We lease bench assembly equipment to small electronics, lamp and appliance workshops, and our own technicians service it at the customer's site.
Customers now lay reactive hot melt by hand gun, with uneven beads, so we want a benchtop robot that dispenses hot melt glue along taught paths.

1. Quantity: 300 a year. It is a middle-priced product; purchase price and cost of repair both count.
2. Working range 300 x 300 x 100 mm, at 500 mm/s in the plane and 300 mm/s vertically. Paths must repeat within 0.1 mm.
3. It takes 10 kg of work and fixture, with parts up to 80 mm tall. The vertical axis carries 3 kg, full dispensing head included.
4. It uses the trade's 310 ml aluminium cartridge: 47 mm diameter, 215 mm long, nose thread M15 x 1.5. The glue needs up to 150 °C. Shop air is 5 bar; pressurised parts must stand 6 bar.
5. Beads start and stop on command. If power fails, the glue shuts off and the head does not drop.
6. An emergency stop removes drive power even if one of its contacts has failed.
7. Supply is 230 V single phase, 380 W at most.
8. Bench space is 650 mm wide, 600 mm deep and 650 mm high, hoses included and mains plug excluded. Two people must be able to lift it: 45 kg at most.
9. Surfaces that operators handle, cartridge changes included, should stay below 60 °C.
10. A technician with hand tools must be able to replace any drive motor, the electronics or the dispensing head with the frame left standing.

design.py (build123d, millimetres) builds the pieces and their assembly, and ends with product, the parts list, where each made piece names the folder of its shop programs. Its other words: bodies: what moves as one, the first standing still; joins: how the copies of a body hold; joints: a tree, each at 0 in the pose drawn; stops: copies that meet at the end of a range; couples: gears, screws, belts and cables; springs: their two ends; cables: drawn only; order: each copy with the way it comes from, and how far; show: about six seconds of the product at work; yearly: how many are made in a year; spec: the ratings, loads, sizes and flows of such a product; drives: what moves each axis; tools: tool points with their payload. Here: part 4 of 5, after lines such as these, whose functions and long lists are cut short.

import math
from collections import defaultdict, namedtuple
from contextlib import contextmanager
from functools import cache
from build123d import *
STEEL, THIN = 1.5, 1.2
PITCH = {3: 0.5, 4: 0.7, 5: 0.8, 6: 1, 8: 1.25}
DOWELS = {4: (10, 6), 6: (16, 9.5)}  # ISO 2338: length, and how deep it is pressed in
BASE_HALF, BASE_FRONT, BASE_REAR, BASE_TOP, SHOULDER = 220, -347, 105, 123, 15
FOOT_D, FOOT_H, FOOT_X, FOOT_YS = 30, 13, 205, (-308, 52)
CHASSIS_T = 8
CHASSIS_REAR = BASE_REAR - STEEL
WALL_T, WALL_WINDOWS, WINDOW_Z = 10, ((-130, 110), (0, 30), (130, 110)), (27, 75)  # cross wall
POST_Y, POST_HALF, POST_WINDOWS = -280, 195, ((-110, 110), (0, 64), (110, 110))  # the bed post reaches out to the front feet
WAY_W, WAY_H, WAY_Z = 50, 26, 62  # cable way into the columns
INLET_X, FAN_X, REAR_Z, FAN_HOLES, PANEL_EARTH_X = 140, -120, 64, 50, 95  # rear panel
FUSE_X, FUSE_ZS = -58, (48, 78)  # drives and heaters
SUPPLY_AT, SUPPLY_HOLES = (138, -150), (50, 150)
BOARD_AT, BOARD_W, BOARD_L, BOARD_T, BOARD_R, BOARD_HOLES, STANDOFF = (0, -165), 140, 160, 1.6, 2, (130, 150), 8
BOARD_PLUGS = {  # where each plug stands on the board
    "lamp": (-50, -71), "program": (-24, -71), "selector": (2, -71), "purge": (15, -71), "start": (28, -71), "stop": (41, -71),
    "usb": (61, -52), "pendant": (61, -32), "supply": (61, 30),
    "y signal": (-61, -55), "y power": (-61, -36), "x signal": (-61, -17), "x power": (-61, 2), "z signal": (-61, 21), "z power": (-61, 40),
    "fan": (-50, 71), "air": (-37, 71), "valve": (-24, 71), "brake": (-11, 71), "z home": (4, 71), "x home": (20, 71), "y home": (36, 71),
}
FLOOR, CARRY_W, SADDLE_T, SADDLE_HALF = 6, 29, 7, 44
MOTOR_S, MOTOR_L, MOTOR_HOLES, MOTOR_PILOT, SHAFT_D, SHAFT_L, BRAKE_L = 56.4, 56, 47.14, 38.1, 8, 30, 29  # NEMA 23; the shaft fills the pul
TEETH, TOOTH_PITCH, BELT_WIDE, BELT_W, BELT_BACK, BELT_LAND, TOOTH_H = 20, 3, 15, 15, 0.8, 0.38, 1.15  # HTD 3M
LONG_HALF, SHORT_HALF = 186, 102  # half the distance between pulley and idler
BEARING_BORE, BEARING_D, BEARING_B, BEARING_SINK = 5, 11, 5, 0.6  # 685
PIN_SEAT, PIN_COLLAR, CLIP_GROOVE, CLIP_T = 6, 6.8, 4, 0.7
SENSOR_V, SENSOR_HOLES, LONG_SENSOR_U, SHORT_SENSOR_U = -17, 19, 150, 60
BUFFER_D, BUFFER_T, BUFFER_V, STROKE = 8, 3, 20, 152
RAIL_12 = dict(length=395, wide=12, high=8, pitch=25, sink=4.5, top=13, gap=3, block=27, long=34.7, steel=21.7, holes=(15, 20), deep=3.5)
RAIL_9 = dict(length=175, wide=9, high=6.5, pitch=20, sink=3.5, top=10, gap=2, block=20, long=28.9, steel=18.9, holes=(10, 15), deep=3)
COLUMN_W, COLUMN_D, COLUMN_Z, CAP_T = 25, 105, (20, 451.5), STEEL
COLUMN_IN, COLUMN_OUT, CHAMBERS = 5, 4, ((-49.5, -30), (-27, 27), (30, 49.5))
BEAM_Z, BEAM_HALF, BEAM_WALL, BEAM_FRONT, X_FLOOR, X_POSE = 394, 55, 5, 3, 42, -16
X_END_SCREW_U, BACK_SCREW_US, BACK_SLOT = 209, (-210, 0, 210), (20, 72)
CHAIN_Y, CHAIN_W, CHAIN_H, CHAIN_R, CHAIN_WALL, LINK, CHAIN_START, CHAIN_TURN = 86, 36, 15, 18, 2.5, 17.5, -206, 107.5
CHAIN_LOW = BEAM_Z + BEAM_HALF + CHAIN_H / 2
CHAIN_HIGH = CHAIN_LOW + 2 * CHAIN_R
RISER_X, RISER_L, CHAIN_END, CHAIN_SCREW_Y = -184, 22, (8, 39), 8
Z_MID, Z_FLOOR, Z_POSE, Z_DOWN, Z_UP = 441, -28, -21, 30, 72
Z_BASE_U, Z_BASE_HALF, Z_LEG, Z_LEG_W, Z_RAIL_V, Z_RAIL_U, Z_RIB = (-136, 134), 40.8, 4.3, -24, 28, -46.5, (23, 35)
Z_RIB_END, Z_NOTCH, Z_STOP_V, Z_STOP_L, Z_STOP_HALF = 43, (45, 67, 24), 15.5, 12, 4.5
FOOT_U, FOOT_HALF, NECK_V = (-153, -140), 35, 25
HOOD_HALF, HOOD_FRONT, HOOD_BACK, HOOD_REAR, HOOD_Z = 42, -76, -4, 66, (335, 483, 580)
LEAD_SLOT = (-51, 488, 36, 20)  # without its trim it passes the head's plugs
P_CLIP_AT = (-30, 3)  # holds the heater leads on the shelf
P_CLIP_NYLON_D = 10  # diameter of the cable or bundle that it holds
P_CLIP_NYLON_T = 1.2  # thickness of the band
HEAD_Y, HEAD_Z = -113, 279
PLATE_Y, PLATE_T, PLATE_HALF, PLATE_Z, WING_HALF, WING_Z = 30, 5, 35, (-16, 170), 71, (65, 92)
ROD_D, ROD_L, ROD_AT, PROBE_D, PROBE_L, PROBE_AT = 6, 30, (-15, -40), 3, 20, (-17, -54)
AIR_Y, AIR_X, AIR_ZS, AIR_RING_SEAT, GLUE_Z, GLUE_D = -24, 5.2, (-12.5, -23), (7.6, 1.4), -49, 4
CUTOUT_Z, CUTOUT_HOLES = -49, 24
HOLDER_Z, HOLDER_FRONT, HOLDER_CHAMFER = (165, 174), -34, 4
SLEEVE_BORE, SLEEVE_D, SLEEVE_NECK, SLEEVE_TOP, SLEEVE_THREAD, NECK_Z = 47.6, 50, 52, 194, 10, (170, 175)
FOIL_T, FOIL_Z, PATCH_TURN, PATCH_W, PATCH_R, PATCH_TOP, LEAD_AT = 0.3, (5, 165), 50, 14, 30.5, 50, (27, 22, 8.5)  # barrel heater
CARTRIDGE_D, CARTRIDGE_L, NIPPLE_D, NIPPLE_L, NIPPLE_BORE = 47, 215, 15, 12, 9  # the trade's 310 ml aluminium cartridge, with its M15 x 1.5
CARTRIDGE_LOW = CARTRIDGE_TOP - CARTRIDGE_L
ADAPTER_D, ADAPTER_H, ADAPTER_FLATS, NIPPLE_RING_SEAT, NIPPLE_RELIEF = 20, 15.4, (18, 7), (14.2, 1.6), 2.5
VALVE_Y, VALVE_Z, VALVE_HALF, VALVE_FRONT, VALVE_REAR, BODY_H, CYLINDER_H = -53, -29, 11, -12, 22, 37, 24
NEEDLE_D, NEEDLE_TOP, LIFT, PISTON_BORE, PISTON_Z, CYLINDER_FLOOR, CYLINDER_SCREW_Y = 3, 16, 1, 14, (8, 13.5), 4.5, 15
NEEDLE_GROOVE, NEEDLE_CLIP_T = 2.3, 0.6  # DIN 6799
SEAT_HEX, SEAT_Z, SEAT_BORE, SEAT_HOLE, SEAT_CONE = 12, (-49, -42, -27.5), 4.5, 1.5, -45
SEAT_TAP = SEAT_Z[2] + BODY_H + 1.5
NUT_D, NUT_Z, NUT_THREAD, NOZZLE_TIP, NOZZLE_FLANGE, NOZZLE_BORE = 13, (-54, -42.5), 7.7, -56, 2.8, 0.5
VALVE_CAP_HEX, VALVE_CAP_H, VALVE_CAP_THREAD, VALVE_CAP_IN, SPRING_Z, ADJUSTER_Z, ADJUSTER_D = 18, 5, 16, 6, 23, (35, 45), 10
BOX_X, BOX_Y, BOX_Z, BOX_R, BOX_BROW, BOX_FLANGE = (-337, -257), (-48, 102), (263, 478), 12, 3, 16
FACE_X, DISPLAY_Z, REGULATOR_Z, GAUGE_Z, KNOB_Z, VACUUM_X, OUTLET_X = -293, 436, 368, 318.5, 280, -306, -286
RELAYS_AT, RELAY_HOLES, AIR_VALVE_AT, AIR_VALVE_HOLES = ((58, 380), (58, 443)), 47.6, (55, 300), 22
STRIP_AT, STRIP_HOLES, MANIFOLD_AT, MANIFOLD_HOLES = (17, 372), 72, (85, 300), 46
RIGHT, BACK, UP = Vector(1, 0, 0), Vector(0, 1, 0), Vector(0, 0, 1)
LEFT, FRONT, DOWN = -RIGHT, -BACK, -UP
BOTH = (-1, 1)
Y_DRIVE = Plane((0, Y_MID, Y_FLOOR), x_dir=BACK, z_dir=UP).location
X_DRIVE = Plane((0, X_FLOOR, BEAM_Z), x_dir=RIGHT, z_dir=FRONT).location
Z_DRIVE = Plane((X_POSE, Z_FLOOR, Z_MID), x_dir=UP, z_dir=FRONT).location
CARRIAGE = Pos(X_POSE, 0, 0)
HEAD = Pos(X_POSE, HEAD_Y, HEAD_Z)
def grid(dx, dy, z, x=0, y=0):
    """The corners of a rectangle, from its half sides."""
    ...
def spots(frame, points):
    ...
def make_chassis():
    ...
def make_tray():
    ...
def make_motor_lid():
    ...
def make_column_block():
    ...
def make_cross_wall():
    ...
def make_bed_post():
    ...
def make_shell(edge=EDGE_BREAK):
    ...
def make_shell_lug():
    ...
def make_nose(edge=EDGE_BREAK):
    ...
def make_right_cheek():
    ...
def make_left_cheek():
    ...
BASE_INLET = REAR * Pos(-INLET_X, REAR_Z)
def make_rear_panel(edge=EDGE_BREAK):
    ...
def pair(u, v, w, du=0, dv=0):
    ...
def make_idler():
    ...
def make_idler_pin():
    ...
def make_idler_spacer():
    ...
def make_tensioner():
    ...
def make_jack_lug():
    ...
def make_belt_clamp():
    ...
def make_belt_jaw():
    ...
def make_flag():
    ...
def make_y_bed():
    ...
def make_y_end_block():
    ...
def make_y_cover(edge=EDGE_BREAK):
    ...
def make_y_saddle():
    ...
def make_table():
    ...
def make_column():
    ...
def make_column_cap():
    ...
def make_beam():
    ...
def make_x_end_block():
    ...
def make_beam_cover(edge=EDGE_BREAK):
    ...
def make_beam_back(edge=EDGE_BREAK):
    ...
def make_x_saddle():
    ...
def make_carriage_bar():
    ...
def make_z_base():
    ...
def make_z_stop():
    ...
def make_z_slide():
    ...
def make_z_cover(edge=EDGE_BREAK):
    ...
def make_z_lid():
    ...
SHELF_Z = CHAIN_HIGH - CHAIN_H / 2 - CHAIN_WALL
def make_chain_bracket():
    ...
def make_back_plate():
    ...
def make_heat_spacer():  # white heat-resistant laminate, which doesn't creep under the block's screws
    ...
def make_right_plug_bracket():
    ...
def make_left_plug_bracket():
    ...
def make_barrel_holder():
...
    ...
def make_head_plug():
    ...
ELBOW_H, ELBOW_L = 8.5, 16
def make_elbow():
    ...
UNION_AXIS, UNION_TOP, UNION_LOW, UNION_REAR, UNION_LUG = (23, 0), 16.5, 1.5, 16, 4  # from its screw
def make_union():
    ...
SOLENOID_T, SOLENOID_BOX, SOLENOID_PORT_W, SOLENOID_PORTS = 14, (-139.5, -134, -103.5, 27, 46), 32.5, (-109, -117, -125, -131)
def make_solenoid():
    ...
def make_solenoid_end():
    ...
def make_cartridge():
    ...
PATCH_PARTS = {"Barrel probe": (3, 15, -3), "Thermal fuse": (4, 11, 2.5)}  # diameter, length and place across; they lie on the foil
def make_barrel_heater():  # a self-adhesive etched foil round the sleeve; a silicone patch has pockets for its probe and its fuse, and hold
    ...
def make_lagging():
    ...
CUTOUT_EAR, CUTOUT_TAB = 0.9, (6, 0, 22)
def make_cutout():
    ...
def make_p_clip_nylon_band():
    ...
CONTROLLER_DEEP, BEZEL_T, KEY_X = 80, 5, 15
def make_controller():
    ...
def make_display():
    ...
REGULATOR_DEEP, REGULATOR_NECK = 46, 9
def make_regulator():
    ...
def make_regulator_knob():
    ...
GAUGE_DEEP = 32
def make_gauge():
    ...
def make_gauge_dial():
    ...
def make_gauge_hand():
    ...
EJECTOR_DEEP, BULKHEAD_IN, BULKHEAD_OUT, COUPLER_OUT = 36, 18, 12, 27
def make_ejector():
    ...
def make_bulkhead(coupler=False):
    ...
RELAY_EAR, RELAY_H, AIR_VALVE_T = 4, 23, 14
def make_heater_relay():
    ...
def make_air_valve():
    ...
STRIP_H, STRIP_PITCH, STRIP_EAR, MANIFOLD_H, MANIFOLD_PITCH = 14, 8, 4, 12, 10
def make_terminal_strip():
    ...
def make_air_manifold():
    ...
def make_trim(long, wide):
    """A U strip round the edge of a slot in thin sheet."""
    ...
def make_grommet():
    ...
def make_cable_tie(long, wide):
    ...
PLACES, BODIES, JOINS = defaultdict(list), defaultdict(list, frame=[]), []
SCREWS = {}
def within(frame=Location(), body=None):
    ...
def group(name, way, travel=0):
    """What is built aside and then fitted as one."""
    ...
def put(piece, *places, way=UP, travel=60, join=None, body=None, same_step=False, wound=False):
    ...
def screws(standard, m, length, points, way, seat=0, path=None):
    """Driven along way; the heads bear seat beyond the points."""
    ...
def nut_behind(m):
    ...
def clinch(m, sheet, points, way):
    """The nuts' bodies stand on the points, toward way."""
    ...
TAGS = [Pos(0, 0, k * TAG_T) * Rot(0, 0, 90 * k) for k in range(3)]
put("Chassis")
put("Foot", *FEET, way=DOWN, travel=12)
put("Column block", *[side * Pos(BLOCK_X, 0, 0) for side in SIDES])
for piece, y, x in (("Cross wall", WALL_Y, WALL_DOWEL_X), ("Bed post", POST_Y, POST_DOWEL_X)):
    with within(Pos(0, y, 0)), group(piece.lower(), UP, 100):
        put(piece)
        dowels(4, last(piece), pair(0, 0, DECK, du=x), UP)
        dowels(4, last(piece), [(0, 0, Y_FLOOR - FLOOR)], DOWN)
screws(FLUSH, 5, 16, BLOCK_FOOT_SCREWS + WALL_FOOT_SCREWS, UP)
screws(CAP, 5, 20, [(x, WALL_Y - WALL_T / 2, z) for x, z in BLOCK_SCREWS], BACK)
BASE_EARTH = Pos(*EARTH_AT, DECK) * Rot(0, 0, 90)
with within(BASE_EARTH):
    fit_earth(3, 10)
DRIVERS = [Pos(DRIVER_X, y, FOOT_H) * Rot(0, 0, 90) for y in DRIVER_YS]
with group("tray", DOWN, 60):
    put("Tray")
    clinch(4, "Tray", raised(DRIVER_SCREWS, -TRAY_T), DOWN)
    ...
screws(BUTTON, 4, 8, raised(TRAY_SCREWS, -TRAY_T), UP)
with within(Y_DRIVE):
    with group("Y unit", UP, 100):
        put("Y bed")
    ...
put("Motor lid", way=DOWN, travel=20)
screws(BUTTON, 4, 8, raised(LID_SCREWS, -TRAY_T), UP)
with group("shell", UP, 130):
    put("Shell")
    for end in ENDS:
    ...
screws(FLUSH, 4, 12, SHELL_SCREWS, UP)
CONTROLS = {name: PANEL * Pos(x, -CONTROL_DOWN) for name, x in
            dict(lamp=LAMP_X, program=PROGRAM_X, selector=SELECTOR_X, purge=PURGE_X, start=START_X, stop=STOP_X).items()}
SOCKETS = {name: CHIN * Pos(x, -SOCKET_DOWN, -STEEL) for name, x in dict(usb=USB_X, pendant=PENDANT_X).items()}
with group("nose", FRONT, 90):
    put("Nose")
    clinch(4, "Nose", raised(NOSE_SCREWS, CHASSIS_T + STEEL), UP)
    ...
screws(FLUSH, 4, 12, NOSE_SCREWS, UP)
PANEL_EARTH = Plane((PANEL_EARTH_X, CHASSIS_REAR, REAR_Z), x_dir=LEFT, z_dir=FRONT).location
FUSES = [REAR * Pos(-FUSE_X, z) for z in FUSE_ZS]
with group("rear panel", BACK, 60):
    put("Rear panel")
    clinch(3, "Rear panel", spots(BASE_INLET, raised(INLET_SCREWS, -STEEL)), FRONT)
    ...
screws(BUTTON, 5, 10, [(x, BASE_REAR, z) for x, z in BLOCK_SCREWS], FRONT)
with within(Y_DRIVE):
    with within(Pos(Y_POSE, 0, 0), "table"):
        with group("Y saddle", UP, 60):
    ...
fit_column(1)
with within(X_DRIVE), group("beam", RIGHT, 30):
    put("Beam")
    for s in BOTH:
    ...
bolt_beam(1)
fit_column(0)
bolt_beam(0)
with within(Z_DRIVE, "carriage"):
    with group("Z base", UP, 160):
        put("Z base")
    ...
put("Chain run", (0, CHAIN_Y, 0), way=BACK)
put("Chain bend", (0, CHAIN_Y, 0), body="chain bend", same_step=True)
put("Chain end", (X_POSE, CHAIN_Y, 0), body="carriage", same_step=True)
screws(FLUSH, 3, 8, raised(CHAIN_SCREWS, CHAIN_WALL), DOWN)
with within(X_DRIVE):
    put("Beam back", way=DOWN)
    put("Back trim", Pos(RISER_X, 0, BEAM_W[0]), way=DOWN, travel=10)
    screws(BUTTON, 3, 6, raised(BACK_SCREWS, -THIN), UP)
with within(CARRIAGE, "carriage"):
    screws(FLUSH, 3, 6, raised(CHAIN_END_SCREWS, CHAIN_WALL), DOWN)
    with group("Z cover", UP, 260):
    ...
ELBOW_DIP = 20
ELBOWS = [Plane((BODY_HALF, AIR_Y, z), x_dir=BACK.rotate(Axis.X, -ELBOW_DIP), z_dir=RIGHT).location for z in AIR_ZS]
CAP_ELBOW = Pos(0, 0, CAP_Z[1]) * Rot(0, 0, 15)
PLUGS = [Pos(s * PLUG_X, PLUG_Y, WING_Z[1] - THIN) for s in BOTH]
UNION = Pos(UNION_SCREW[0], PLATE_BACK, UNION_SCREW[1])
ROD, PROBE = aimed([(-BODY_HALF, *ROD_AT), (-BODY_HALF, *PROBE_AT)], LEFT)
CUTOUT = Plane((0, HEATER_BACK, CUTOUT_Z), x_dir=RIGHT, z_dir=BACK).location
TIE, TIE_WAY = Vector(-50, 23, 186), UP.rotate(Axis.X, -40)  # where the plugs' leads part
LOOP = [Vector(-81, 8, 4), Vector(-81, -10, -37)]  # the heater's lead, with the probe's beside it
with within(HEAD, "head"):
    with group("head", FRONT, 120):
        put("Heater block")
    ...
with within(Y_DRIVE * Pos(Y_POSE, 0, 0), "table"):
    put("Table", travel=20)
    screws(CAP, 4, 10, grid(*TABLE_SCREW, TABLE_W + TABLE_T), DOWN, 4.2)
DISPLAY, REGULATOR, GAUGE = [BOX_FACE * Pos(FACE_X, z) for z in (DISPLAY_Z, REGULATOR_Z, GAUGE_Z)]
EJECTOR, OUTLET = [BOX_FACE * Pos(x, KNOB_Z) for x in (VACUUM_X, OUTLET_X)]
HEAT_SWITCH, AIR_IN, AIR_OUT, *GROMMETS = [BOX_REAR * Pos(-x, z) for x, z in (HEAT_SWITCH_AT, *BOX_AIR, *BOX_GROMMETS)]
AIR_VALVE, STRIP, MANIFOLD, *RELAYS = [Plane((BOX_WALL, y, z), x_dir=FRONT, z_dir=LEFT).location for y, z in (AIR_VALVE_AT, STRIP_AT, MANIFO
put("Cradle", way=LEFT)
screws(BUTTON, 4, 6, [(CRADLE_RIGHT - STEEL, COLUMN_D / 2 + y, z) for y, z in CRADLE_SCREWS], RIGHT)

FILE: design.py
with group("side box", UP, 230):
    put("Box chassis")
    for m, points in BOX_NUTS.items():
        clinch(m, "Box chassis", points, RIGHT)
    for z, way in zip(BOX_Z, (UP, DOWN)):
        clinch(3, "Box chassis", [Vector(*p, z) + way * (THIN + STEEL) for p in BOX_SCREWS], way)
    for place in (AIR_IN, AIR_OUT):
        with within(place):
            put("Bulkhead", travel=30)
            nut_behind(12)
    with within(STRIP):
        put("Terminal strip", travel=90)
        screws(CAP, 3, 8, pair(0, 0, STRIP_EAR, dv=STRIP_HOLES / 2), DOWN)
    with within(MANIFOLD):
        put("Air manifold", travel=90)
        screws(CAP, 3, 16, pair(0, 0, MANIFOLD_H, dv=MANIFOLD_HOLES / 2), DOWN)
    for place in RELAYS:
        with within(place):
            put("Heater relay", travel=90)
            screws(CAP, 4, 8, pair(0, 0, RELAY_EAR, dv=RELAY_HOLES / 2), DOWN)
    with within(HEAT_SWITCH):
        put("Heat switch")
        put("Heat knob", same_step=True)
        nut_behind(22)
    with within(AIR_VALVE):
        put("Air valve", travel=90)
        screws(CAP, 4, 20, pair(0, 0, AIR_VALVE_T, dv=AIR_VALVE_HOLES / 2), DOWN)
    with within(EJECTOR):
        put("Vacuum ejector", way=DOWN, travel=18)
        put("Panel nut M10", travel=20)
        put("Vacuum knob", travel=20, join=("Vacuum ejector", "press"))  # it turns with the ejector's needle
        put("Vacuum cap", same_step=True)
    with within(OUTLET):
        put("Coupler", travel=30)
        put("Coupler sleeve", same_step=True)
        nut_behind(12)
    with within(GAUGE):
        put("Gauge")
        put("Gauge dial", same_step=True, join=("Gauge", "glue"))
        put("Gauge hand", Rot(0, 0, -45), same_step=True, join=("Gauge dial", "glue"))
        nut_behind(41)
    with within(REGULATOR):
        put("Regulator", way=DOWN, travel=26)
        put("Regulator nut", travel=30)
        put("Regulator knob", travel=30, join=("Regulator", "press"))  # it comes with the regulator and turns its spindle
    with within(DISPLAY):
        put("Temperature controller", travel=100, join=("Box chassis", "snap"))
        put("Display", same_step=True, join=("Temperature controller", "glue"))
        put("Key", *[(KEY_X, 10.5 * (k - 1.5), BEZEL_T) for k in range(4)], same_step=True, join=("Temperature controller", "glue"))
    for place in GROMMETS:
        with within(place):
            put("Grommet", travel=15)
            put("Cable tie", (0, 0, -6.2), way=DOWN, travel=10)  # takes the pull on the leads
    put("Box cover", way=LEFT, travel=100)
    screws(BUTTON, 3, 6, [(*p, BOX_Z[1]) for p in BOX_SCREWS], DOWN)
screws(BUTTON, 3, 6, [(*p, BOX_Z[0] - STEEL) for p in BOX_SCREWS], UP)


# Cables and tubes

CABLES = []
BLACK, GREY, CLEAR_TUBE = "black rubber", "grey plastic", "#eeeeea plastic"  # at the hot head, leads are silicone and tubes PFA

def cable(d, finish, *way):
    """Runs straight between its corners and bends round each; a word among them names the body that carries those after it."""
    corners, bodies, body = [], [], "frame"
    for item in way:
        if isinstance(item, str):
            body = item
        else:
            corners.append(Vector(item))
            bodies.append(body)
    legs = [b - a for a, b in zip(corners, corners[1:])]
    ways = [leg.normalized() for leg in legs]
    turns = [0] + [math.tan(math.radians(a.get_angle(b)) / 2) for a, b in zip(ways, ways[1:])] + [0]
    through = [(bodies[0], corners[0], ways[0])]
    for k in range(1, len(legs)):
        radius = min([CHAIN_R] + [(legs[j].length - 0.2) / (turns[j] + turns[j + 1] + 1e-9) for j in (k - 1, k)])
        through.append((bodies[k], corners[k] - ways[k - 1] * radius * turns[k], ways[k - 1]))
        if radius * turns[k] > 0.3:
            through.append((bodies[k], corners[k] + ways[k] * radius * turns[k], ways[k]))
    through.append((bodies[-1], corners[-1], ways[-1]))
    CABLES.append({"d": d, "finish": finish, "through": [[b, [round(c, 2) for c in p], [round(c, 4) for c in w]] for b, p, w in through]})


def lead(frame, point, way, length):
    """A cable's start, and its first corner."""
    return spots(frame, [point, Vector(point) + way * length])


def from_board(name, z):
    (x, y), socket = BOARD_PLUGS[name], 10 if name.endswith(("supply", "power")) else 5.5
    return [(BOARD_AT[0] + x, BOARD_AT[1] + y, height) for height in (FOOT_H + STANDOFF + BOARD_T + socket, z)]


def from_driver(k, plug, z):
    return spots(DRIVERS[k], [(DRIVER_PLUG[0], plug * DRIVER_PLUG[1], height) for height in (DRIVER_PLUG[2], z - FOOT_H)])


def from_supply(k, length):
    return lead(Pos(*SUPPLY_AT, FOOT_H), (k * SUPPLY_PITCH, SUPPLY_L / 2, SUPPLY_WIRE_Z), BACK, length)


def from_inlet(frame, x, y, length):
    return lead(frame, (x, y, -INLET_DEEP), DOWN, length)


def from_fuse(k, side, length):
    return lead(FUSES[k], (3 * side, 0, -FUSE_DEEP), DOWN, length)


def from_relay(k, x, y, length):
    return lead(RELAYS[k], (14 * x, 23 * y, RELAY_H - 2), UP, length)


def from_controller(x, y, length):
    return lead(DISPLAY, (x, y, -CONTROLLER_DEEP), DOWN, length)


def from_strip(side, pole, length):
    return lead(STRIP, (5 * side, (pole - 3.5) * STRIP_PITCH, STRIP_H), UP, length)


def from_manifold(port, length):
    return lead(MANIFOLD, (0, (port - 1.5) * MANIFOLD_PITCH, MANIFOLD_H), UP, length)


def up_column(y, z):
    """From the left window of the cross wall to the beam's rear hollow."""
    x, chamber = WALL_WINDOWS[0][0] - 2 * (WAY_Z - y), -BASE_HALF - (COLUMN_W + COLUMN_IN - COLUMN_OUT) / 2
    return [(x, -40, z), (x, y, WAY_Z), (chamber, y, WAY_Z), (chamber, y, BEAM_Z)]


def through_chain(lane, x, up=0):
    """From under the riser to the corner where the cable turns forward into the hood."""
    y, far, low, high = CHAIN_Y + lane, CHAIN_TURN + CHAIN_R - up, CHAIN_LOW + up, CHAIN_HIGH - up
    return [(RISER_X - up, y, BEAM_Z + up), (RISER_X - up, y, low), "chain bend", (far, y, low), (far, y, high), "carriage", (X_POSE + x, y, high)]


def on_carriage(*points):
    return spots(CARRIAGE, points)


def on_head(*points):
    return spots(HEAD, points)


# Mains and 24 V in the base
for k, x, finish in ((4, -7, "brown plastic"), (3, 7, "blue plastic")):
    cable(2.5, finish, *from_inlet(BASE_INLET, x, 14, 15), *from_supply(k, 65)[::-1])
EARTH = "#7fb322 plastic"
cable(2.5, EARTH, *from_inlet(BASE_INLET, 0, -8, 10), *lead(BASE_EARTH, TAG_WIRE, RIGHT, 25)[::-1])
cable(2.5, EARTH, *lead(BASE_EARTH * TAGS[2], TAG_WIRE, RIGHT, 9), *from_supply(2, 52)[::-1])
cable(2.5, EARTH, *lead(BASE_EARTH * TAGS[1], TAG_WIRE, RIGHT, 30), *lead(PANEL_EARTH, TAG_WIRE, RIGHT, 14)[::-1])
RED, RETURN = "red plastic", "black plastic"
PLUS, MINUS = [[(x, y + dy, z) for x, y, z in from_board("supply", 68)[::-1]] for dy in (-2.5, 2.5)]
for k, fuse, y in ((-3, 0, 20), (-4, 1, 8)):
    start, out = from_supply(k, y - SUPPLY_AT[1] - SUPPLY_L / 2)
    cable(2.5, RED, start, out, (FUSE_X + 3, y, out.Z), (FUSE_X + 3, y, FUSE_ZS[fuse]), from_fuse(fuse, -1, 1)[0])
cable(2.5, RED, *from_fuse(0, 1, 25), (FUSE_X - 3, 26, 28), (88, 26, 28), (88, 6, 50), (88, -30, 68), *PLUS)
start, out = from_supply(-1, 20)
cable(2.5, RETURN, start, out, (out.X, out.Y, 68), *MINUS)
for k, axis in enumerate("yxz"):
    cable(4, GREY, *from_board(f"{axis} signal", 56), *from_driver(k, -1, 56)[::-1])
    cable(4, RED, *from_board(f"{axis} power", 62), *from_driver(k, 0, 62)[::-1])

# Panel, sockets and fan
for k, (name, deep) in enumerate(dict(lamp=LAMP_DEEP, program=PROGRAM_DEEP, selector=BUTTON_DEEP, purge=BUTTON_DEEP, start=BUTTON_DEEP, stop=STOP_DEEP).items()):
    cable(4, GREY, *lead(CONTROLS[name], (0, 0, -deep), DOWN, 14 + 5 * (k % 3)), (8 * k - 20, POST_Y - 20, 58), (8 * k - 20, POST_Y + 16, 58), *from_board(name, 58)[::-1])
for name, x, z in (("usb", 62, 58), ("pendant", 72, 66)):
    cable(4, BLACK, *lead(SOCKETS[name], (0, 0, -SOCKET_DEEP), DOWN, 25), (x, POST_Y, z), *from_board(name, z)[::-1])
for dx, finish in ((-0.9, RED), (0.9, RETURN)):
    cable(1.5, finish, *[(x + dx, y, z) for x, y, z in (*from_board("fan", 46), (FAN_X + 28, -30, 46), (FAN_X + 28, CHASSIS_REAR - FAN_T, 46))])

# Y and X motors and sensors
cable(5, BLACK, *from_driver(0, 1, 76), (-75, -120, 76), (-6, -50, 46), *lead(Y_DRIVE * Pos(LONG_HALF, 0, -FLOOR), MOTOR_LEAD, LEFT, 24)[::-1])
cable(2.5, GREY, *from_board("y home", 62), (8, -30, 62), (8, 10, 62), *lead(Y_DRIVE, (LONG_SENSOR_U, SENSOR_V, 0), DOWN, 38)[::-1])
cable(5, BLACK, *from_driver(1, 1, 70), *up_column(55, 70), (-100, 55, BEAM_Z), *lead(X_DRIVE * Pos(LONG_HALF, 0, -FLOOR), MOTOR_LEAD, LEFT, 60)[::-1])
cable(2.5, GREY, *from_board("x home", 56), *up_column(50.5, 60), (-150, 50.5, BEAM_Z), *lead(X_DRIVE, (LONG_SENSOR_U, SENSOR_V, 0), DOWN, 18)[::-1])

# Through the chain to the Z unit
Z_MOTOR = Z_DRIVE * Pos(SHORT_HALF, 0, -FLOOR)
cable(5, BLACK, *from_driver(2, 1, 66), *up_column(64, 66)[1:], *through_chain(-12.5, -9), *lead(Z_MOTOR, MOTOR_LEAD, LEFT, 18.3)[::-1])
cable(2.5, GREY, *from_board("z home", 52), *up_column(68.5, 60), *through_chain(-8.4, -13.5), *on_carriage((-13.5, 8, CHAIN_HIGH)), *lead(Z_DRIVE, (SHORT_SENSOR_U, SENSOR_V, 0), DOWN, 24)[::-1])
cable(2.5, BLACK, *from_board("brake", 48), *up_column(71.3, 60), *through_chain(-5.6, -16.3), *lead(Z_MOTOR, BRAKE_LEAD, LEFT, 20)[::-1])

# Down the right side of the Z base, and in a loop to the valve's solenoid
NOTCH_Z, CHANNEL_X = Z_MID + Z_NOTCH[0], (Z_RIB[1] + Z_BASE_HALF) / 2


def to_solenoid(port, y, x, low):
    end = spots(Z_DRIVE, [(SOLENOID_PORTS[port], NECK_V, SOLENOID_PORT_W)])[0]
    return [*on_carriage((CHANNEL_X, y, 440), (CHANNEL_X, y, HOOD_Z[0]), (CHANNEL_X, y, low)), "head", (X_POSE + x, end.Y, low), (X_POSE + x, end.Y, end.Z), end]


cable(2.5, BLACK, *from_board("valve", 44), *up_column(74.1, 60), *through_chain(-2.8, -19.1),
      *on_carriage((-19.1, 20, NOTCH_Z + 13), (CHANNEL_X, -4, NOTCH_Z + 13), (CHANNEL_X, -43, NOTCH_Z + 13)), *to_solenoid(3, -43, -6, 250))
cable(4, CLEAR_TUBE, *lead(AIR_OUT, (0, 0, BULKHEAD_OUT), UP, 13), (RISER_X + 9, BOX_Y[1] + 25, 350), (RISER_X + 9, BOX_Y[1] + 25, BEAM_Z - 2.2), *through_chain(12.8, -34.5, -2.2),  # round the leads, not behind them
      *on_carriage((-34.5, 34, NOTCH_Z + 8.7), (CHANNEL_X, 10, NOTCH_Z + 8.7), (CHANNEL_X, -36, NOTCH_Z + 8.7)), *to_solenoid(2, -36, 6, 256))
for port, x, elbow in zip((0, 1), (34, 27), ELBOWS):
    start = spots(Z_DRIVE, [(SOLENOID_PORTS[port], NECK_V, SOLENOID_PORT_W)])[0]
    reach = (start.Y - HEAD_Y - AIR_Y) / math.cos(math.radians(ELBOW_DIP)) - ELBOW_L
    cable(4, CLEAR_TUBE, "head", start, (X_POSE + x, start.Y, start.Z), *lead(HEAD * elbow, (ELBOW_L, 0, ELBOW_H), RIGHT, reach)[::-1])

# Air for the cartridge: under the side box, through the chain and the union to the cap
FAR_SIDE = BOX_Y[1] + 20
cable(4, CLEAR_TUBE, *lead(OUTLET, (0, 0, COUPLER_OUT), UP, 18), (OUTLET_X, -93, 246), (OUTLET_X, -52, 222), (OUTLET_X, -10, 254), (OUTLET_X, FAR_SIDE, 254),
      (RISER_X + 16, FAR_SIDE + 5, 330), (RISER_X + 16, FAR_SIDE + 5, BEAM_Z - 9), (RISER_X - 2.2, FAR_SIDE + 5, BEAM_Z + 16), (RISER_X - 2.2, CHAIN_Y + 12.8, BEAM_Z + 16), *through_chain(12.8, -34.5, 2.2)[1:],
      *on_carriage((-34.5, 22, NOTCH_Z + 4), (30, 0, NOTCH_Z + 4), (30, -48, NOTCH_Z + 4), (62, -48, NOTCH_Z + 2), (70, -10, NOTCH_Z - 20)),
      "head", *lead(HEAD * UNION, (UNION_AXIS[0], UNION_REAR, UNION_LOW), BACK, 40)[::-1])
cable(4, "white plastic", "head", *lead(HEAD * UNION, (*UNION_AXIS, UNION_TOP + 2.5), UP, 16), *on_head((51, 28, 168)), *lead(HEAD * CAP_ELBOW, (ELBOW_L, 0, ELBOW_H), RIGHT, 22)[::-1])

# Heater leads, from the terminal strip in the side box to the plugs, and on to the heaters.
# They lie still from the clip on the shelf to the hood's slot; a free bow outside it takes the Z stroke.
PLUG_LEAD = [lead(HEAD * plug, (0, 0, PLUG_TOP), UP, length)[::-1] for plug, length in zip(PLUGS, (30, 44))]
CLIP_Z, BEHIND_CAP = SHELF_Z + P_CLIP_NYLON_T + P_CLIP_NYLON_D / 2, [(s * 20, PLATE_Y + 3, HOLDER_Z[1] + 3.5) for s in BOTH]
for s, lane, x, rest in ((1, 1.6, -23.5, [*on_head(*BEHIND_CAP), *PLUG_LEAD[1]]), (-1, 7.2, -29, PLUG_LEAD[0])):
    clip, exit_y, tie, entry = P_CLIP_AT[0] + 2.5 * s, LEAD_SLOT[0] + 9 - 2.7 * s, TIE + RIGHT * 2.55 * s, BEAM_Z - 9 - 3 * s
    cable(5, BLACK, *from_strip(-1, 3.5 + s, 30 - 4 * s), *lead(GROMMETS[0], (2.6 * s, 0, -30), UP, 52 + 3 * s), (RISER_X, BOX_Y[1] + 22 + 3 * s, entry), (RISER_X, CHAIN_Y + lane, entry), *through_chain(lane, x)[1:],
          *on_carriage((x, 52, CHAIN_HIGH), (clip, 38, CHAIN_HIGH + 8), (clip, 25, CHAIN_HIGH + 8), (clip, P_CLIP_AT[1] + 9, CLIP_Z), (clip, exit_y, CLIP_Z + 1), (3 * s - 70, exit_y, CLIP_Z + 1)),
          "head", *on_head(tie + TIE_WAY * 16, tie, tie - TIE_WAY * (11.5 + 2.5 * s)), *rest)
LEFT_SOCKET, RIGHT_SOCKET = [HEAD * plug * Pos(0, 0, SOCKET_LOW) for plug in PLUGS]
cable(5, BLACK, "head", *lead(LEFT_SOCKET, (-1.5, 1.5, 0), DOWN, 36), *on_head(*LOOP), *lead(HEAD * ROD, (0, 0, 5), UP, 22)[::-1])
cable(2.5, "#55555a plastic", "head", *lead(LEFT_SOCKET, (-2.5, -3, 0), DOWN, 38), *on_head(*[p + LEFT * 3.8 for p in LOOP]), *lead(HEAD * PROBE, (0, 0, 8), UP, 18)[::-1])
cable(5, BLACK, "head", *lead(RIGHT_SOCKET, (0, 0, 0), DOWN, 20), *on_head((80, LEAD_AT[1], 24)), *lead(HEAD, LEAD_AT, RIGHT, 42)[::-1])
for s in BOTH:
    cable(1.5, BLACK, "head", *lead(RIGHT_SOCKET, (-4.5, s, 0), DOWN, 20), *on_head((37 - s, 16 + s, 30), (32.5, 16 + s, -26), (30 - s, 42 + s, CUTOUT_Z - s)),
          *lead(HEAD * CUTOUT, (-s * CUTOUT_TAB[0], 0, CUTOUT_TAB[2]), UP, 11 + s)[::-1])

# 24 V and the air valve's lead, from the base to the side box
FEED_X = RISER_X - 3
cable(5, GREY, *from_fuse(1, 1, 14), (FUSE_X - 30, 43, WAY_Z - 12), (-160, 43, WAY_Z - 12), (-190, 43, WAY_Z), *up_column(43, 0)[2:3], (up_column(43, 0)[2][0], 43, BEAM_Z - 1), (FEED_X - 22, 60, BEAM_Z - 11), (FEED_X, 76, BEAM_Z - 23),
      (FEED_X, BOX_Y[1] + 25, BEAM_Z - 23), *lead(GROMMETS[1], (2.6, 0, -40), UP, 65)[::-1], *lead(HEAT_SWITCH, (6, -4, -BUTTON_DEEP), DOWN, 14)[::-1])
cable(2.5, RETURN, *from_supply(0, 26), (120, 14, 66), (-30, 14, 74), *lead(FUSES[1], (3, -4.5, -FUSE_DEEP - 4), DOWN, 10)[::-1])
cable(4, BLACK, *from_board("air", 54), *up_column(59.5, 54), (RISER_X - 5, 59.5, BEAM_Z - 7), (RISER_X - 5, 86, BEAM_Z - 17), (RISER_X - 5, BOX_Y[1] + 19, BEAM_Z - 17),
      *lead(GROMMETS[1], (-2.6, 0, -30), UP, 49)[::-1], *lead(AIR_VALVE, (0, 32, AIR_VALVE_T + 4), UP, 39)[::-1])

# Inside the side box
cable(4, GREY, *lead(HEAT_SWITCH, (4, 4, -BUTTON_DEEP), DOWN, 14), *from_controller(-14, 14, 12)[::-1])
cable(2.5, RETURN, *lead(HEAT_SWITCH, (0, -7, -BUTTON_DEEP), DOWN, 22), *from_strip(1, 5, 36)[::-1])
for k in (0, 1):
    cable(2.5, RED, *lead(HEAT_SWITCH, (-6, 6 * k - 3, -BUTTON_DEEP), DOWN, 8), *from_relay(k, -1, 1, 10)[::-1])
    cable(2.5, RED, *from_relay(k, 1, 1, 8), *[(FACE_X + 5, 38, 406)] * k, *from_strip(1, 6 + k, 17)[::-1])
    cable(2.5, GREY, *from_controller(-6, 8 * k - 8, 9), *from_relay(k, 1, -1, 14 - 6 * k)[::-1])
    cable(2.5, GREY, *from_controller(-18 + 5 * k, -16, 8), *from_strip(1, 0.5 + 2 * k, 38 - 5 * k)[::-1])
cable(4, CLEAR_TUBE, *lead(AIR_IN, (0, 0, -BULKHEAD_IN), DOWN, 28), *from_manifold(3, 24)[::-1])
cable(4, CLEAR_TUBE, *from_manifold(2, 28), *lead(AIR_OUT, (0, 0, -BULKHEAD_IN), DOWN, 24)[::-1])
cable(4, CLEAR_TUBE, *from_manifold(1, 50), *lead(REGULATOR, (-12, 10, -REGULATOR_DEEP), DOWN, 25)[::-1])
cable(4, CLEAR_TUBE, *from_manifold(0, 36), *lead(EJECTOR, (-4, 0, -EJECTOR_DEEP), DOWN, 20)[::-1])
cable(4, CLEAR_TUBE, *lead(GAUGE, (0, 0, -GAUGE_DEEP), DOWN, 32), *lead(REGULATOR, (-12, -4, -REGULATOR_DEEP), DOWN, 18)[::-1])
cable(4, CLEAR_TUBE, *lead(AIR_VALVE, (14, 10, 7), RIGHT, 12), (FACE_X, 14, 322), *lead(REGULATOR, (13, -4, -REGULATOR_DEEP), DOWN, 24)[::-1])
cable(4, CLEAR_TUBE, *lead(AIR_VALVE, (14, 0, 7), RIGHT, 16), *lead(OUTLET, (0, 0, -BULKHEAD_IN), DOWN, 16)[::-1])
cable(4, CLEAR_TUBE, *lead(AIR_VALVE, (14, -10, 7), RIGHT, 14), *lead(EJECTOR, (4, 0, -EJECTOR_DEEP), DOWN, 14)[::-1])


def copies(name, piece):
    return [place * piece for place in PLACES[name]]


if __name__ == "__main__":
    assembly = Compound(children=[
        *copies("Chassis", make_chassis()),  # Chassis
        *copies("Foot", make_round((0, -FOOT_H), (FOOT_D - 3, -FOOT_H, 2), (FOOT_D, 0), (8, 0), (8, CHASSIS_T), (0, CHASSIS_T))),  # Foot
        *copies("Column block", make_column_block()),  # Column block
        *copies("Cross wall", make_cross_wall()),  # Cross wall
        *copies("Bed post", make_bed_post()),  # Bed post
        *copies("Dowel", make_dowel(4)),  # Dowel
        *copies("Countersunk screw M5x16", make_screw(FLUSH, 5, 16)),  # Countersunk screw M5x16
        *copies("Cap screw M5x20", make_screw(CAP, 5, 20)),  # Cap screw M5x20
        *copies("Earth tag", make_earth_tag()),  # Earth tag
        *copies("Lock washer", make_ring(4.3, 8, WASHER_T)),  # Lock washer
        *copies("Cap screw M4x10", make_screw(CAP, 4, 10)),  # Cap screw M4x10
        *copies("Y bed", make_y_bed()),  # Y bed
        *copies("Rail 12", make_rail(RAIL_12)),  # Rail 12
        *copies("Cap screw M3x8", make_screw(CAP, 3, 8)),  # Cap screw M3x8
        *copies("Rail block 12", make_rail_block(RAIL_12)),  # Rail block 12
        *copies("Motor", make_motor()),  # Motor
        *copies("Motor rotor", make_motor_rotor()),  # Motor rotor
        *copies("Pulley", make_pulley()),  # Pulley
        *copies("Set screw M4x4", make_screw(GRUB, 4, 4)),  # Set screw M4x4
        *copies("Cap screw M5x10", make_screw(CAP, 5, 10)),  # Cap screw M5x10
        *copies("Home sensor", make_home_sensor()),  # Home sensor
        *copies("Tensioner", make_tensioner()),  # Tensioner
        *copies("Idler pin", make_idler_pin()),  # Idler pin
        *copies("Idler", make_idler()),  # Idler
        *copies("Bearing outer ring", make_ring(7.3, BEARING_D, BEARING_B)),  # Bearing outer ring
        *copies("Bearing inner ring", make_ring(BEARING_BORE, 6.9, BEARING_B)),  # Bearing inner ring
        *copies("Idler spacer", make_idler_spacer()),  # Idler spacer
        *copies("E-clip 4", make_e_clip(CLIP_GROOVE, 9, CLIP_T)),  # E-clip 4
        *copies("Washer", make_ring(3.2, 7, WASHER_T)),  # Washer
        *copies("Cap screw M3x12", make_screw(CAP, 3, 12)),  # Cap screw M3x12
        *copies("Jack lug", make_jack_lug()),  # Jack lug
        *copies("Cap screw M3x20", make_screw(CAP, 3, 20)),  # Cap screw M3x20
        *copies("Long belt", make_belt(LONG_HALF)),  # Long belt
        *copies("Belt clamp", make_belt_clamp()),  # Belt clamp
        *copies("Belt jaw", make_belt_jaw()),  # Belt jaw
        *copies("Cap screw M5x16", make_screw(CAP, 5, 16)),  # Cap screw M5x16
        *copies("Motor lid", make_motor_lid()),  # Motor lid
        *copies("Shell", make_shell()),  # Shell
        *copies("Shell lug", make_shell_lug()),  # Shell lug
        *copies("Clinch nut M4", make_clinch_nut(4, 7.9, 2)),  # Clinch nut M4
        *copies("Countersunk screw M4x12", make_screw(FLUSH, 4, 12)),  # Countersunk screw M4x12
        *copies("Nose", make_nose()),  # Nose
        *copies("Right cheek", make_right_cheek()),  # Right cheek
        *copies("Left cheek", make_left_cheek()),  # Left cheek
        *copies("Lamp", make_lamp()),  # Lamp
        *copies("Panel nut M8", make_nut(8, 10, 3)),  # Panel nut M8
        *copies("Program switch", make_program_switch()),  # Program switch
        *copies("Program wheel", make_program_wheel()),  # Program wheel
        *copies("Selector", make_button_body()),  # Selector
        *copies("Selector knob", make_selector_knob()),  # Selector knob
        *copies("Panel nut M22", make_nut(22, 26, 3)),  # Panel nut M22
        *copies("Purge button", make_button_body()),  # Purge button
        *copies("Purge cap", make_button_cap()),  # Purge cap
        *copies("Start button", make_button_body()),  # Start button
        *copies("Start cap", make_button_cap()),  # Start cap
        *copies("Stop legend", make_ring(16.2, 44, LEGEND_T)),  # Stop legend
        *copies("Emergency stop", make_stop_body()),  # Emergency stop
        *copies("Stop head", make_stop_head()),  # Stop head
        *copies("Panel nut M16", make_nut(16, 19, 3)),  # Panel nut M16
        *copies("USB socket", make_usb_socket()),  # USB socket
        *copies("Button screw M3x6", make_screw(BUTTON, 3, 6)),  # Button screw M3x6
        *copies("Pendant socket", make_pendant_socket()),  # Pendant socket
        *copies("Jack screw", make_standoff(4.8, 5)),  # Jack screw
        *copies("Rear panel", make_rear_panel()),  # Rear panel
        *copies("Clinch nut M3", make_clinch_nut(3, 6.3, 1.5)),  # Clinch nut M3
        *copies("Cap screw M4x6", make_screw(CAP, 4, 6)),  # Cap screw M4x6
        *copies("Mains inlet", make_inlet()),  # Mains inlet
        *copies("Fuse holder", make_fuse_holder()),  # Fuse holder
        *copies("Countersunk screw M3x8", make_screw(FLUSH, 3, 8)),  # Countersunk screw M3x8
        *copies("Fan", make_fan()),  # Fan
        *copies("Button screw M4x20", make_screw(BUTTON, 4, 20)),  # Button screw M4x20
        *copies("Nut M4", make_nut(4, 7, 3.2)),  # Nut M4
        *copies("Button screw M5x10", make_screw(BUTTON, 5, 10)),  # Button screw M5x10
        *copies("Y saddle", make_y_saddle()),  # Y saddle
        *copies("Flag", make_flag()),  # Flag
        *copies("Cap screw M3x6", make_screw(CAP, 3, 6)),  # Cap screw M3x6
        *copies("Y end block", make_y_end_block()),  # Y end block
        *copies("Buffer", make_round((0, -BUFFER_T), (BUFFER_D - 1.4, -BUFFER_T), (BUFFER_D, 0), (0, 0))),  # Buffer
        *copies("Cap screw M4x20", make_screw(CAP, 4, 20)),  # Cap screw M4x20
        *copies("Y cover", make_y_cover()),  # Y cover
        *copies("Button screw M4x8", make_screw(BUTTON, 4, 8)),  # Button screw M4x8
        *copies("Column", make_column()),  # Column
        *copies("Large dowel", make_dowel(6)),  # Large dowel
        *copies("Cap screw M6x20", make_screw(CAP, 6, 20)),  # Cap screw M6x20
        *copies("Beam", make_beam()),  # Beam
        *copies("X saddle", make_x_saddle()),  # X saddle
        *copies("Carriage bar", make_carriage_bar()),  # Carriage bar
        *copies("X end block", make_x_end_block()),  # X end block
        *copies("Cap screw M4x16", make_screw(CAP, 4, 16)),  # Cap screw M4x16
        *copies("Beam cover", make_beam_cover()),  # Beam cover
        *copies("Cap screw M6x16", make_screw(CAP, 6, 16)),  # Cap screw M6x16
        *copies("Column cap", make_column_cap()),  # Column cap
        *copies("Button screw M3x8", make_screw(BUTTON, 3, 8)),  # Button screw M3x8
        *copies("Z base", make_z_base()),  # Z base
        *copies("Rail 9", make_rail(RAIL_9)),  # Rail 9
        *copies("Brake motor", make_motor(brake=True)),  # Brake motor
        *copies("Brake motor rotor", make_motor_rotor()),  # Brake motor rotor
        *copies("Z stop", make_z_stop()),  # Z stop
        *copies("Chain bracket", make_chain_bracket()),  # Chain bracket
        *copies("Countersunk screw M4x16", make_screw(FLUSH, 4, 16)),  # Countersunk screw M4x16
        *copies("Short belt", make_belt(SHORT_HALF)),  # Short belt
        *copies("Rail block 9", make_rail_block(RAIL_9)),  # Rail block 9
        *copies("Z slide", make_z_slide()),  # Z slide
        *copies("Solenoid valve", make_solenoid()),  # Solenoid valve
        *copies("Solenoid end", make_solenoid_end()),  # Solenoid end
        *copies("Cap screw M3x16", make_screw(CAP, 3, 16)),  # Cap screw M3x16
        *copies("Cap screw M3x10", make_screw(CAP, 3, 10)),  # Cap screw M3x10
        *copies("Chain run", make_chain_run()),  # Chain run
        *copies("Chain bend", make_chain_bend()),  # Chain bend
        *copies("Chain end", make_chain_end()),  # Chain end
        *copies("Cable clip", make_p_clip_nylon_band()),  # Cable clip
        *copies("Beam back", make_beam_back()),  # Beam back
        *copies("Back trim", make_trim(*BACK_SLOT)),  # Back trim
        *copies("Countersunk screw M3x6", make_screw(FLUSH, 3, 6)),  # Countersunk screw M3x6
        *copies("Z cover", make_z_cover()),  # Z cover
        *copies("Z lid", make_z_lid()),  # Z lid
        *copies("Hood trim", make_trim(*LEAD_SLOT[2:])),  # Hood trim
        *copies("Button screw M3x5", make_screw(BUTTON, 3, 5)),  # Button screw M3x5
        *copies("Back plate", make_back_plate()),  # Back plate
        *copies("Barrel holder", make_barrel_holder()),  # Barrel holder
        *copies("Union", make_union()),  # Union
        *copies("Union collar", make_ring(4, 9, 2.5)),  # Union collar
        *copies("Nut M3", make_nut(3, 5.5, 2.4)),  # Nut M3
        *copies("Button screw M4x10", make_screw(BUTTON, 4, 10)),  # Button screw M4x10
        *copies("Heater block", make_heater_block()),  # Heater block
        *copies("Cartridge heater", make_round((0, -ROD_L), (ROD_D - 0.04, -ROD_L), (ROD_D - 0.04, 5), (0, 5))),  # Cartridge heater
        *copies("Set screw M4x10", make_screw(GRUB, 4, 10)),  # Set screw M4x10
        *copies("Probe", make_round((0, 0.5 - PROBE_L), (PROBE_D, 0.5 - PROBE_L), (PROBE_D, 0), (4.5, 0), (4.5, 8), (0, 8))),  # Probe
        *copies("Thermal cut-out", make_cutout()),  # Thermal cut-out
        *copies("Set screw M3x8", make_screw(GRUB, 3, 8)),  # Set screw M3x8
        *copies("Cap screw M4x8", make_screw(CAP, 4, 8)),  # Cap screw M4x8
        *copies("Elbow", make_elbow()),  # Elbow
        *copies("Barrel adapter", make_barrel_adapter()),  # Barrel adapter
        *copies("Barrel sleeve", make_barrel_sleeve()),  # Barrel sleeve
        *copies("Barrel flange", make_barrel_flange()),  # Barrel flange
        *copies("Barrel heater", make_barrel_heater()),  # Barrel heater
        *copies("Barrel probe", make_rod(*PATCH_PARTS["Barrel probe"][:2])),  # Barrel probe
        *copies("Thermal fuse", make_rod(*PATCH_PARTS["Thermal fuse"][:2])),  # Thermal fuse
        *copies("Lagging", make_lagging()),  # Lagging
        *copies("Barrel jacket", make_barrel_jacket()),  # Barrel jacket
        *copies("Heat spacer", make_heat_spacer()),  # Heat spacer
        *copies("Set screw M4x6", make_screw(GRUB, 4, 6)),  # Set screw M4x6
        *copies("O-ring 10x2", make_o_ring(10, 2)),  # O-ring 10x2
        *copies("O-ring 7x1.5", make_o_ring(7, 1.5)),  # O-ring 7x1.5
        *copies("Glue cartridge", make_cartridge()),  # Glue cartridge
        *copies("Barrel cap", make_barrel_cap()),  # Barrel cap
        *copies("Cap gasket", make_cap_gasket()),  # Cap gasket
        *copies("O-ring 5x1.5", make_o_ring(5, 1.5)),  # O-ring 5x1.5
        *copies("O-ring 3x2", make_o_ring(3, 2)),  # O-ring 3x2
        *copies("Valve body", make_valve_body()),  # Valve body
        *copies("O-ring 8x1", make_o_ring(8, 1)),  # O-ring 8x1
        *copies("Valve seat", make_valve_seat()),  # Valve seat
        *copies("Nozzle", make_nozzle()),  # Nozzle
        *copies("Nozzle nut", make_nozzle_nut()),  # Nozzle nut
        *copies("O-ring 3x1.5", make_o_ring(3, 1.5)),  # O-ring 3x1.5
        *copies("Seal gland", make_seal_gland()),  # Seal gland
        *copies("Valve cylinder", make_valve_cylinder()),  # Valve cylinder
        *copies("Cap screw M4x25", make_screw(CAP, 4, 25)),  # Cap screw M4x25
        *copies("Needle", make_needle()),  # Needle
        *copies("E-clip 2.3", make_e_clip(NEEDLE_GROOVE, 6, NEEDLE_CLIP_T)),  # E-clip 2.3
        *copies("Piston", make_piston()),  # Piston
        *copies("O-ring 11x1.5", make_o_ring(11, 1.5)),  # O-ring 11x1.5
        *copies("Valve spring", make_valve_spring()),  # Valve spring
        *copies("O-ring 15x1", make_o_ring(15, 1)),  # O-ring 15x1
        *copies("Valve cap", make_valve_cap()),  # Valve cap
        *copies("Stroke adjuster", make_stroke_adjuster()),  # Stroke adjuster
        *copies("Lock nut", make_nut(6, 10, 3)),  # Lock nut
        *copies("Cap screw M4x40", make_screw(CAP, 4, 40)),  # Cap screw M4x40
        *copies("Left plug bracket", make_left_plug_bracket()),  # Left plug bracket
        *copies("Head socket", make_head_socket()),  # Head socket
        *copies("Socket nut", make_nut(16, 18, 2.5)),  # Socket nut
        *copies("Button screw M3x10", make_screw(BUTTON, 3, 10)),  # Button screw M3x10
        *copies("Head plug", make_head_plug()),  # Head plug

        *copies("Right plug bracket", make_right_plug_bracket()),  # Right plug bracket
        *copies("Barrel socket", make_head_socket()),  # Barrel socket
        *copies("Barrel plug", make_head_plug()),  # Barrel plug
        *copies("Cable tie", make_cable_tie(10.4, 5.2)),  # Cable tie
        *copies("Black cable tie", make_cable_tie(7.9, 5.2)),  # Black cable tie
        *copies("Table", make_table()),  # Table
        *copies("Cradle", make_cradle()),  # Cradle
        *copies("Button screw M4x6", make_screw(BUTTON, 4, 6)),  # Button screw M4x6
        *copies("Box chassis", make_box_chassis()),  # Box chassis
        *copies("Terminal strip", make_terminal_strip()),  # Terminal strip
        *copies("Air manifold", make_air_manifold()),  # Air manifold
        *copies("Heater relay", make_heater_relay()),  # Heater relay
        *copies("Heat switch", make_button_body()),  # Heat switch
        *copies("Heat knob", make_selector_knob()),  # Heat knob
        *copies("Air valve", make_air_valve()),  # Air valve
        *copies("Vacuum ejector", make_ejector()),  # Vacuum ejector
        *copies("Panel nut M10", make_nut(10, 13, 3)),  # Panel nut M10
        *copies("Vacuum knob", make_round((4, 6), (14, 6), (13, 16), (0, 16), (0, 14.3), (4, 14.3))),  # Vacuum knob
        *copies("Vacuum cap", make_round((0, 16), (11, 16), (11, 17.2, 0.6), (0, 17.2))),  # Vacuum cap
        *copies("Bulkhead", make_bulkhead()),  # Bulkhead
        *copies("Panel nut M12", make_nut(12, 15, 3)),  # Panel nut M12
        *copies("Coupler", make_bulkhead(coupler=True)),  # Coupler
        *copies("Coupler sleeve", make_ring(11, 14, 22, 15)),  # Coupler sleeve
        *copies("Gauge", make_gauge()),  # Gauge
        *copies("Gauge dial", make_gauge_dial()),  # Gauge dial
        *copies("Gauge hand", make_gauge_hand()),  # Gauge hand
        *copies("Panel nut M41", make_ring(41, 47, 3)),  # Panel nut M41
        *copies("Regulator", make_regulator()),  # Regulator
        *copies("Regulator nut", make_round((20, 0), (35, 0), (33, 8), (20, 8))),  # Regulator nut
        *copies("Regulator knob", make_regulator_knob()),  # Regulator knob
        *copies("Temperature controller", make_controller()),  # Temperature controller
        *copies("Display", make_display()),  # Display
        *copies("Key", make_round((0, 0), (7.5, 0), (7, 0.8), (0, 0.8))),  # Key
        *copies("Grommet", make_grommet()),  # Grommet
        *copies("Box cover", make_box_cover()),  # Box cover
        *copies("Tray", make_tray()),  # Tray
        *copies("Power supply", make_power_supply()),  # Power supply
        *copies("Driver", make_driver()),  # Driver
        *copies("Standoff", make_standoff(5.5, STANDOFF)),  # Standoff
        *copies("Motion board", make_motion_board()),  # Motion board
    ])

ALUMINIUM, PROFILE, SHEET = "aluminium 6061-T6", "aluminium 6063-T6", "steel DC01"
WHITE, BRIGHT = "#f4f4f2 paint", "aluminium"


def thread(male, d, pitch, start, end):
    """start and end are points, or heights on the piece's own axis."""
    start, end = [[0, 0, p] if isinstance(p, (int, float)) else list(p) for p in (start, end)]
    return {"male": male, "d": d, "pitch": pitch, "from": start, "to": end}


def taps(m, points, depth):
    return [thread(False, m, PITCH[m], (x, y, z), (x, y, z + depth)) for x, y, z in points]


def made(material, finish, *threads):
    return {"material": material, "finish": finish, **({"threads": list(threads)} if threads else {})}


def bought(name, material, finish, grams, *threads, **words):
    return {"bought": name, "grams": grams, **made(material, finish, *threads), **words}


MADE = {
    **{name: made(ALUMINIUM, BRIGHT) for name in ("Chassis", "Column block", "Cross wall", "Bed post", "Idler", "Tensioner", "Jack lug", "Belt clamp", "Belt jaw", "Y saddle",
                                                 "X end block", "X saddle", "Carriage bar", "Z stop", "Z slide")},
    **{name: made(PROFILE, BRIGHT) for name in ("Y bed", "Beam", "Z base")},
    **{name: made(SHEET, WHITE) for name in ("Shell", "Shell lug", "Nose", "Right cheek", "Left cheek", "Rear panel", "Y cover", "Z cover", "Z lid", "Right plug bracket", "Left plug bracket", "Cradle")},
    **{name: made(SHEET, "blackened steel") for name in ("Flag", "Chain bracket")},
    "Idler spacer": made("brass C360", "brass"),
    **{name: made("galvanised steel DX51D", "zinc steel") for name in ("Tray", "Motor lid")},
    "Idler pin": made("steel C45", "blackened steel"),
    "Y end block": made(ALUMINIUM, WHITE),
    "Table": made(ALUMINIUM, "#a9aaac aluminium"),
    "Column": made(PROFILE, "#77787a paint"),
    "Column cap": made(SHEET, "#77787a paint"),
    "Beam cover": made("stainless steel 304", "stainless steel"),
    "Beam back": made(SHEET, "#77787a paint"),
    "Back plate": made("phenolic laminate", "#c8432c plastic"),
    "Heat spacer": made("phenolic laminate", "white plastic"),
    "Barrel holder": made(ALUMINIUM, "#45474c aluminium"),
    "Heater block": made(ALUMINIUM, "#2c2d30 aluminium"),
    "Barrel flange": made(ALUMINIUM, "#2c2d30 aluminium"),
    "Barrel adapter": made("brass C360", "brass", thread(False, NIPPLE_D, 1.5, CARTRIDGE_LOW, NIPPLE_TIP + NIPPLE_RELIEF)),
    "Barrel sleeve": made(ALUMINIUM, "#45474c aluminium", thread(True, SLEEVE_NECK, 1.5, SLEEVE_TOP - SLEEVE_THREAD, SLEEVE_TOP)),
    "Barrel jacket": made("stainless steel 304", "chrome"),
    "Barrel cap": made(ALUMINIUM, "#45474c aluminium", thread(False, SLEEVE_NECK, 1.5, *CAP_THREAD_Z)),
    "Cap gasket": made("rubber FKM", "black rubber"),
    "Valve body": made("brass C360", "brass", thread(False, 8, 1, -BODY_H, SEAT_TAP - BODY_H)),
    "Valve cylinder": made(ALUMINIUM, "#2a86dc aluminium", thread(False, VALVE_CAP_THREAD, 1, CYLINDER_H, CYLINDER_H - VALVE_CAP_IN - 1.4)),
    "Seal gland": made("brass C360", "brass"),
    "Needle": made("stainless steel 420", "stainless steel"),
    "Piston": made("brass C360", "brass"),
    "Valve spring": made("stainless steel 304", "stainless steel"),
    "Valve cap": made("stainless steel 303", "stainless steel", thread(True, VALVE_CAP_THREAD, 1, CYLINDER_H - 1.5, CYLINDER_H - VALVE_CAP_IN), thread(False, 6, 0.75, CYLINDER_H + VALVE_CAP_H, SPRING_Z)),
    "Stroke adjuster": made("stainless steel 303", "stainless steel", thread(True, 6, 0.75, NEEDLE_TOP + LIFT, ADJUSTER_Z[0] - 1.5)),
    "Valve seat": made("stainless steel 420", "stainless steel", thread(True, 8, 1, 1.5 - BODY_H, SEAT_Z[2]), thread(True, 10, 1, SEAT_Z[0], SEAT_Z[1] - 1.5)),
    "Nozzle": made("stainless steel 303", "stainless steel"),
    "Nozzle nut": made("stainless steel 303", "stainless steel", thread(False, 10, 1, NUT_Z[1], NUT_Z[1] - NUT_THREAD)),
    "Box chassis": made(SHEET, "#cbcbcb paint"),
    "Box cover": made(SHEET, "#6b6c6e paint"),
    "Motion board": made("FR4", "green plastic"),
}

MOTOR = "NEMA 23 stepper motor 56 x 56, D shaft 8 x 30, 2.8 A, 1.2 N m, plug-in leads"
BRAKE_MOTOR = MOTOR + ", with spring-applied brake 24 V 4 W, 2 N m"
CHAIN, SOLENOID = "cable chain 10 x 31, R18, with end brackets", "5/2 solenoid valve 24 V 2 W, 4 mm push-in ports, 8 bar"
CONTROLLER, DIAL = "two-loop panel temperature controller 48 x 48, 24 V 3 W, two Pt100 inputs, two 12 V outputs for SSR", "panel pressure gauge 40, 0 to 10 bar"
STOP, PROGRAM = "emergency stop 16 mm, mushroom 30, turn to release, 2 NC, 24 V 3 A", "push-wheel switch, two digits, BCD, 24 V 0.1 A"
SELECTOR, PURGE, START = [f"{kind} 22 mm, 1 NO, 24 V 2 A" for kind in ("selector switch", "blue push button", "green push button")]
UNION_NAME, COUPLER, VACUUM_KNOB = "push-in union elbow with lug, 4 mm tube, 10 bar", "quick coupler M12 x 1, 4 mm tube", "control knob 14 with cap"
HEAT, FOIL = "selector switch 22 mm, 1 NO, 24 V 10 A", "self-adhesive foil heater 157 x 160, 24 V 100 W, with Pt100 sensor and 184 C thermal fuse"
PLASTIC, NICKEL = "black plastic", "nickel"
BOUGHT = {
    **{name: {"bought": f"{standard} M{m}x{length}", "finish": "stainless steel"} for name, (standard, m, length) in SCREWS.items()},
    **{name: {"bought": f"ORING {name[7:]}", "material": "rubber FKM"} for name in PLACES if name.startswith("O-ring")},
    **{f"Panel nut M{m}": bought(f"panel nut M{m} x {pitch}", "brass C360", NICKEL, grams, thread(False, m, pitch, 0, 3))
       for m, pitch, grams in ((8, 0.75, 1), (10, 1, 2), (12, 1, 2), (16, 1, 3), (22, 1, 5), (41, 1, 12))},
    "Washer": {"bought": "ISO7089 M3"},
    "Nut M4": {"bought": "ISO4032 M4"},
    "Nut M3": {"bought": "ISO4032 M3"},
    "Lock washer": bought("serrated lock washer M4, DIN 6798 A", "spring steel", "zinc steel", 0.1),
    "Lock nut": bought("sealing nut M6 x 0.75, with PTFE insert for thread and face", "stainless steel 303", "stainless steel", 1.5, thread(False, 6, 0.75, 0, 3)),
    "Clinch nut M3": {"bought": "CLINCH M3"},
    "Clinch nut M4": {"bought": "CLINCH M4"},
    **{name: {"bought": f"ISO2338 {d}x{DOWELS[d][0]}"} for name, d in (("Dowel", 4), ("Large dowel", 6))},
    **{f"E-clip {groove}": {"bought": f"DIN6799 {groove}"} for groove in (CLIP_GROOVE, NEEDLE_GROOVE)},
    "Bearing inner ring": {"bought": "BEARING 685"},
    "Bearing outer ring": {"bought": "BEARING 685"},
    "Buffer": {"bought": f"FOOT {BUFFER_D}x{BUFFER_T}"},
    "Foot": bought("rubber foot 30 x 13 with stud M8 x 8", "rubber", "black rubber", 16, thread(True, 8, PITCH[8], 0, CHASSIS_T)),
    "Standoff": bought("hexagon standoff M3 x 8, male and female", "brass C360", "brass", 2, thread(True, 3, 0.5, 0, -6), thread(False, 3, 0.5, STANDOFF, STANDOFF - 6)),
    "Jack screw": bought("D-sub jack screw M3", "brass C360", NICKEL, 1, thread(True, 3, 0.5, 0, -6)),
    **{f"{piece} {size}": bought(f"profile rail and carriage miniature {size}, standard, {rail['length']} long", "stainless steel 420", "stainless steel", grams, *threads)
       for size, rail, rail_grams, block_grams in ((12, RAIL_12, 257, 34), (9, RAIL_9, 66, 16))
       for piece, grams, threads in (("Rail", rail_grams, []), ("Rail block", block_grams, taps(3, grid(rail["holes"][0] / 2, rail["holes"][1] / 2, rail["top"]), -rail["deep"] - 0.3)))},
    "Motor": bought(MOTOR, "steel C45", "black paint", 560),
    "Motor rotor": bought(MOTOR, "steel C45", "steel", 140),
    "Brake motor": bought(BRAKE_MOTOR, "steel C45", "black paint", 890),
    "Brake motor rotor": bought(BRAKE_MOTOR, "steel C45", "steel", 140),
    "Pulley": bought("timing pulley HTD 3M, 20 teeth, 15 mm belt, bore 8", ALUMINIUM, BRIGHT, 13,
                     *[thread(False, 4, PITCH[4], *[way * d / 2 + UP * HUB_SCREW_W for d in (HUB_D, SHAFT_D)]) for way in (RIGHT, BACK)]),
    **{name: bought(f"timing belt round-tooth 3 mm, 15 wide, endless, {4 * half + TEETH * TOOTH_PITCH} long", "rubber", "black rubber", grams, flexible=True)
       for name, half, grams in (("Long belt", LONG_HALF, 30), ("Short belt", SHORT_HALF, 18))},
    "Home sensor": bought("slotted optical sensor, 24 V 15 mA, NPN", "PC", PLASTIC, 4),
    "Chain run": bought(CHAIN, "PA6", PLASTIC, 75),
    "Chain bend": bought(CHAIN, "PA6", PLASTIC, 36),
    "Chain end": bought(CHAIN, "PA6", PLASTIC, 5),
    "Power supply": bought("enclosed power supply 230 V to 24 V 350 W, 14.6 A, 215 x 115 x 30", ALUMINIUM, BRIGHT, 760, *taps(4, grid(SUPPLY_HOLES[0] / 2, SUPPLY_HOLES[1] / 2, 0), 5.5)),
    "Driver": bought("two-phase stepper driver, 24 V, 4 A peak, step and direction", ALUMINIUM, "black paint", 180),
    "Mains inlet": bought("IEC appliance inlet with switch and fuse, C14, 250 V 10 A, screwed", "PA6", PLASTIC, 28),
    "Fuse holder": bought("panel fuse holder M12 x 1, with 5 x 20 fuse 8 A", "PA6 V0", PLASTIC, 7, thread(True, 12, 1, 0, -12)),
    "Fan": bought("axial fan 60 x 60 x 15, 24 V 2 W", "PBT-GF30", PLASTIC, 35),
    "Earth tag": bought("ring terminal M4, 1.5 mm2, earth", "copper", "tin", 1),
    "Lamp": bought("red signal lamp 8 mm, 24 V 15 mA", "PC", "#8a2a3c plastic", 4, thread(True, 8, 0.75, 0, -12)),
    "Program switch": bought(PROGRAM, "ABS", PLASTIC, 10),
    "Program wheel": bought(PROGRAM, "ABS", "white plastic", 0.02),
    **{name: bought(unit, "PA6", PLASTIC, 22, thread(True, 22, 1, 0, -14)) for name, unit in (("Selector", SELECTOR), ("Purge button", PURGE), ("Start button", START), ("Heat switch", HEAT))},
    "Selector knob": bought(SELECTOR, "PA6", PLASTIC, 2),
    "Heat knob": bought(HEAT, "PA6", PLASTIC, 2),
    "Purge cap": bought(PURGE, "PC", "#1c6fdc plastic", 1),
    "Start cap": bought(START, "PC", "#25d8b0 plastic", 1),
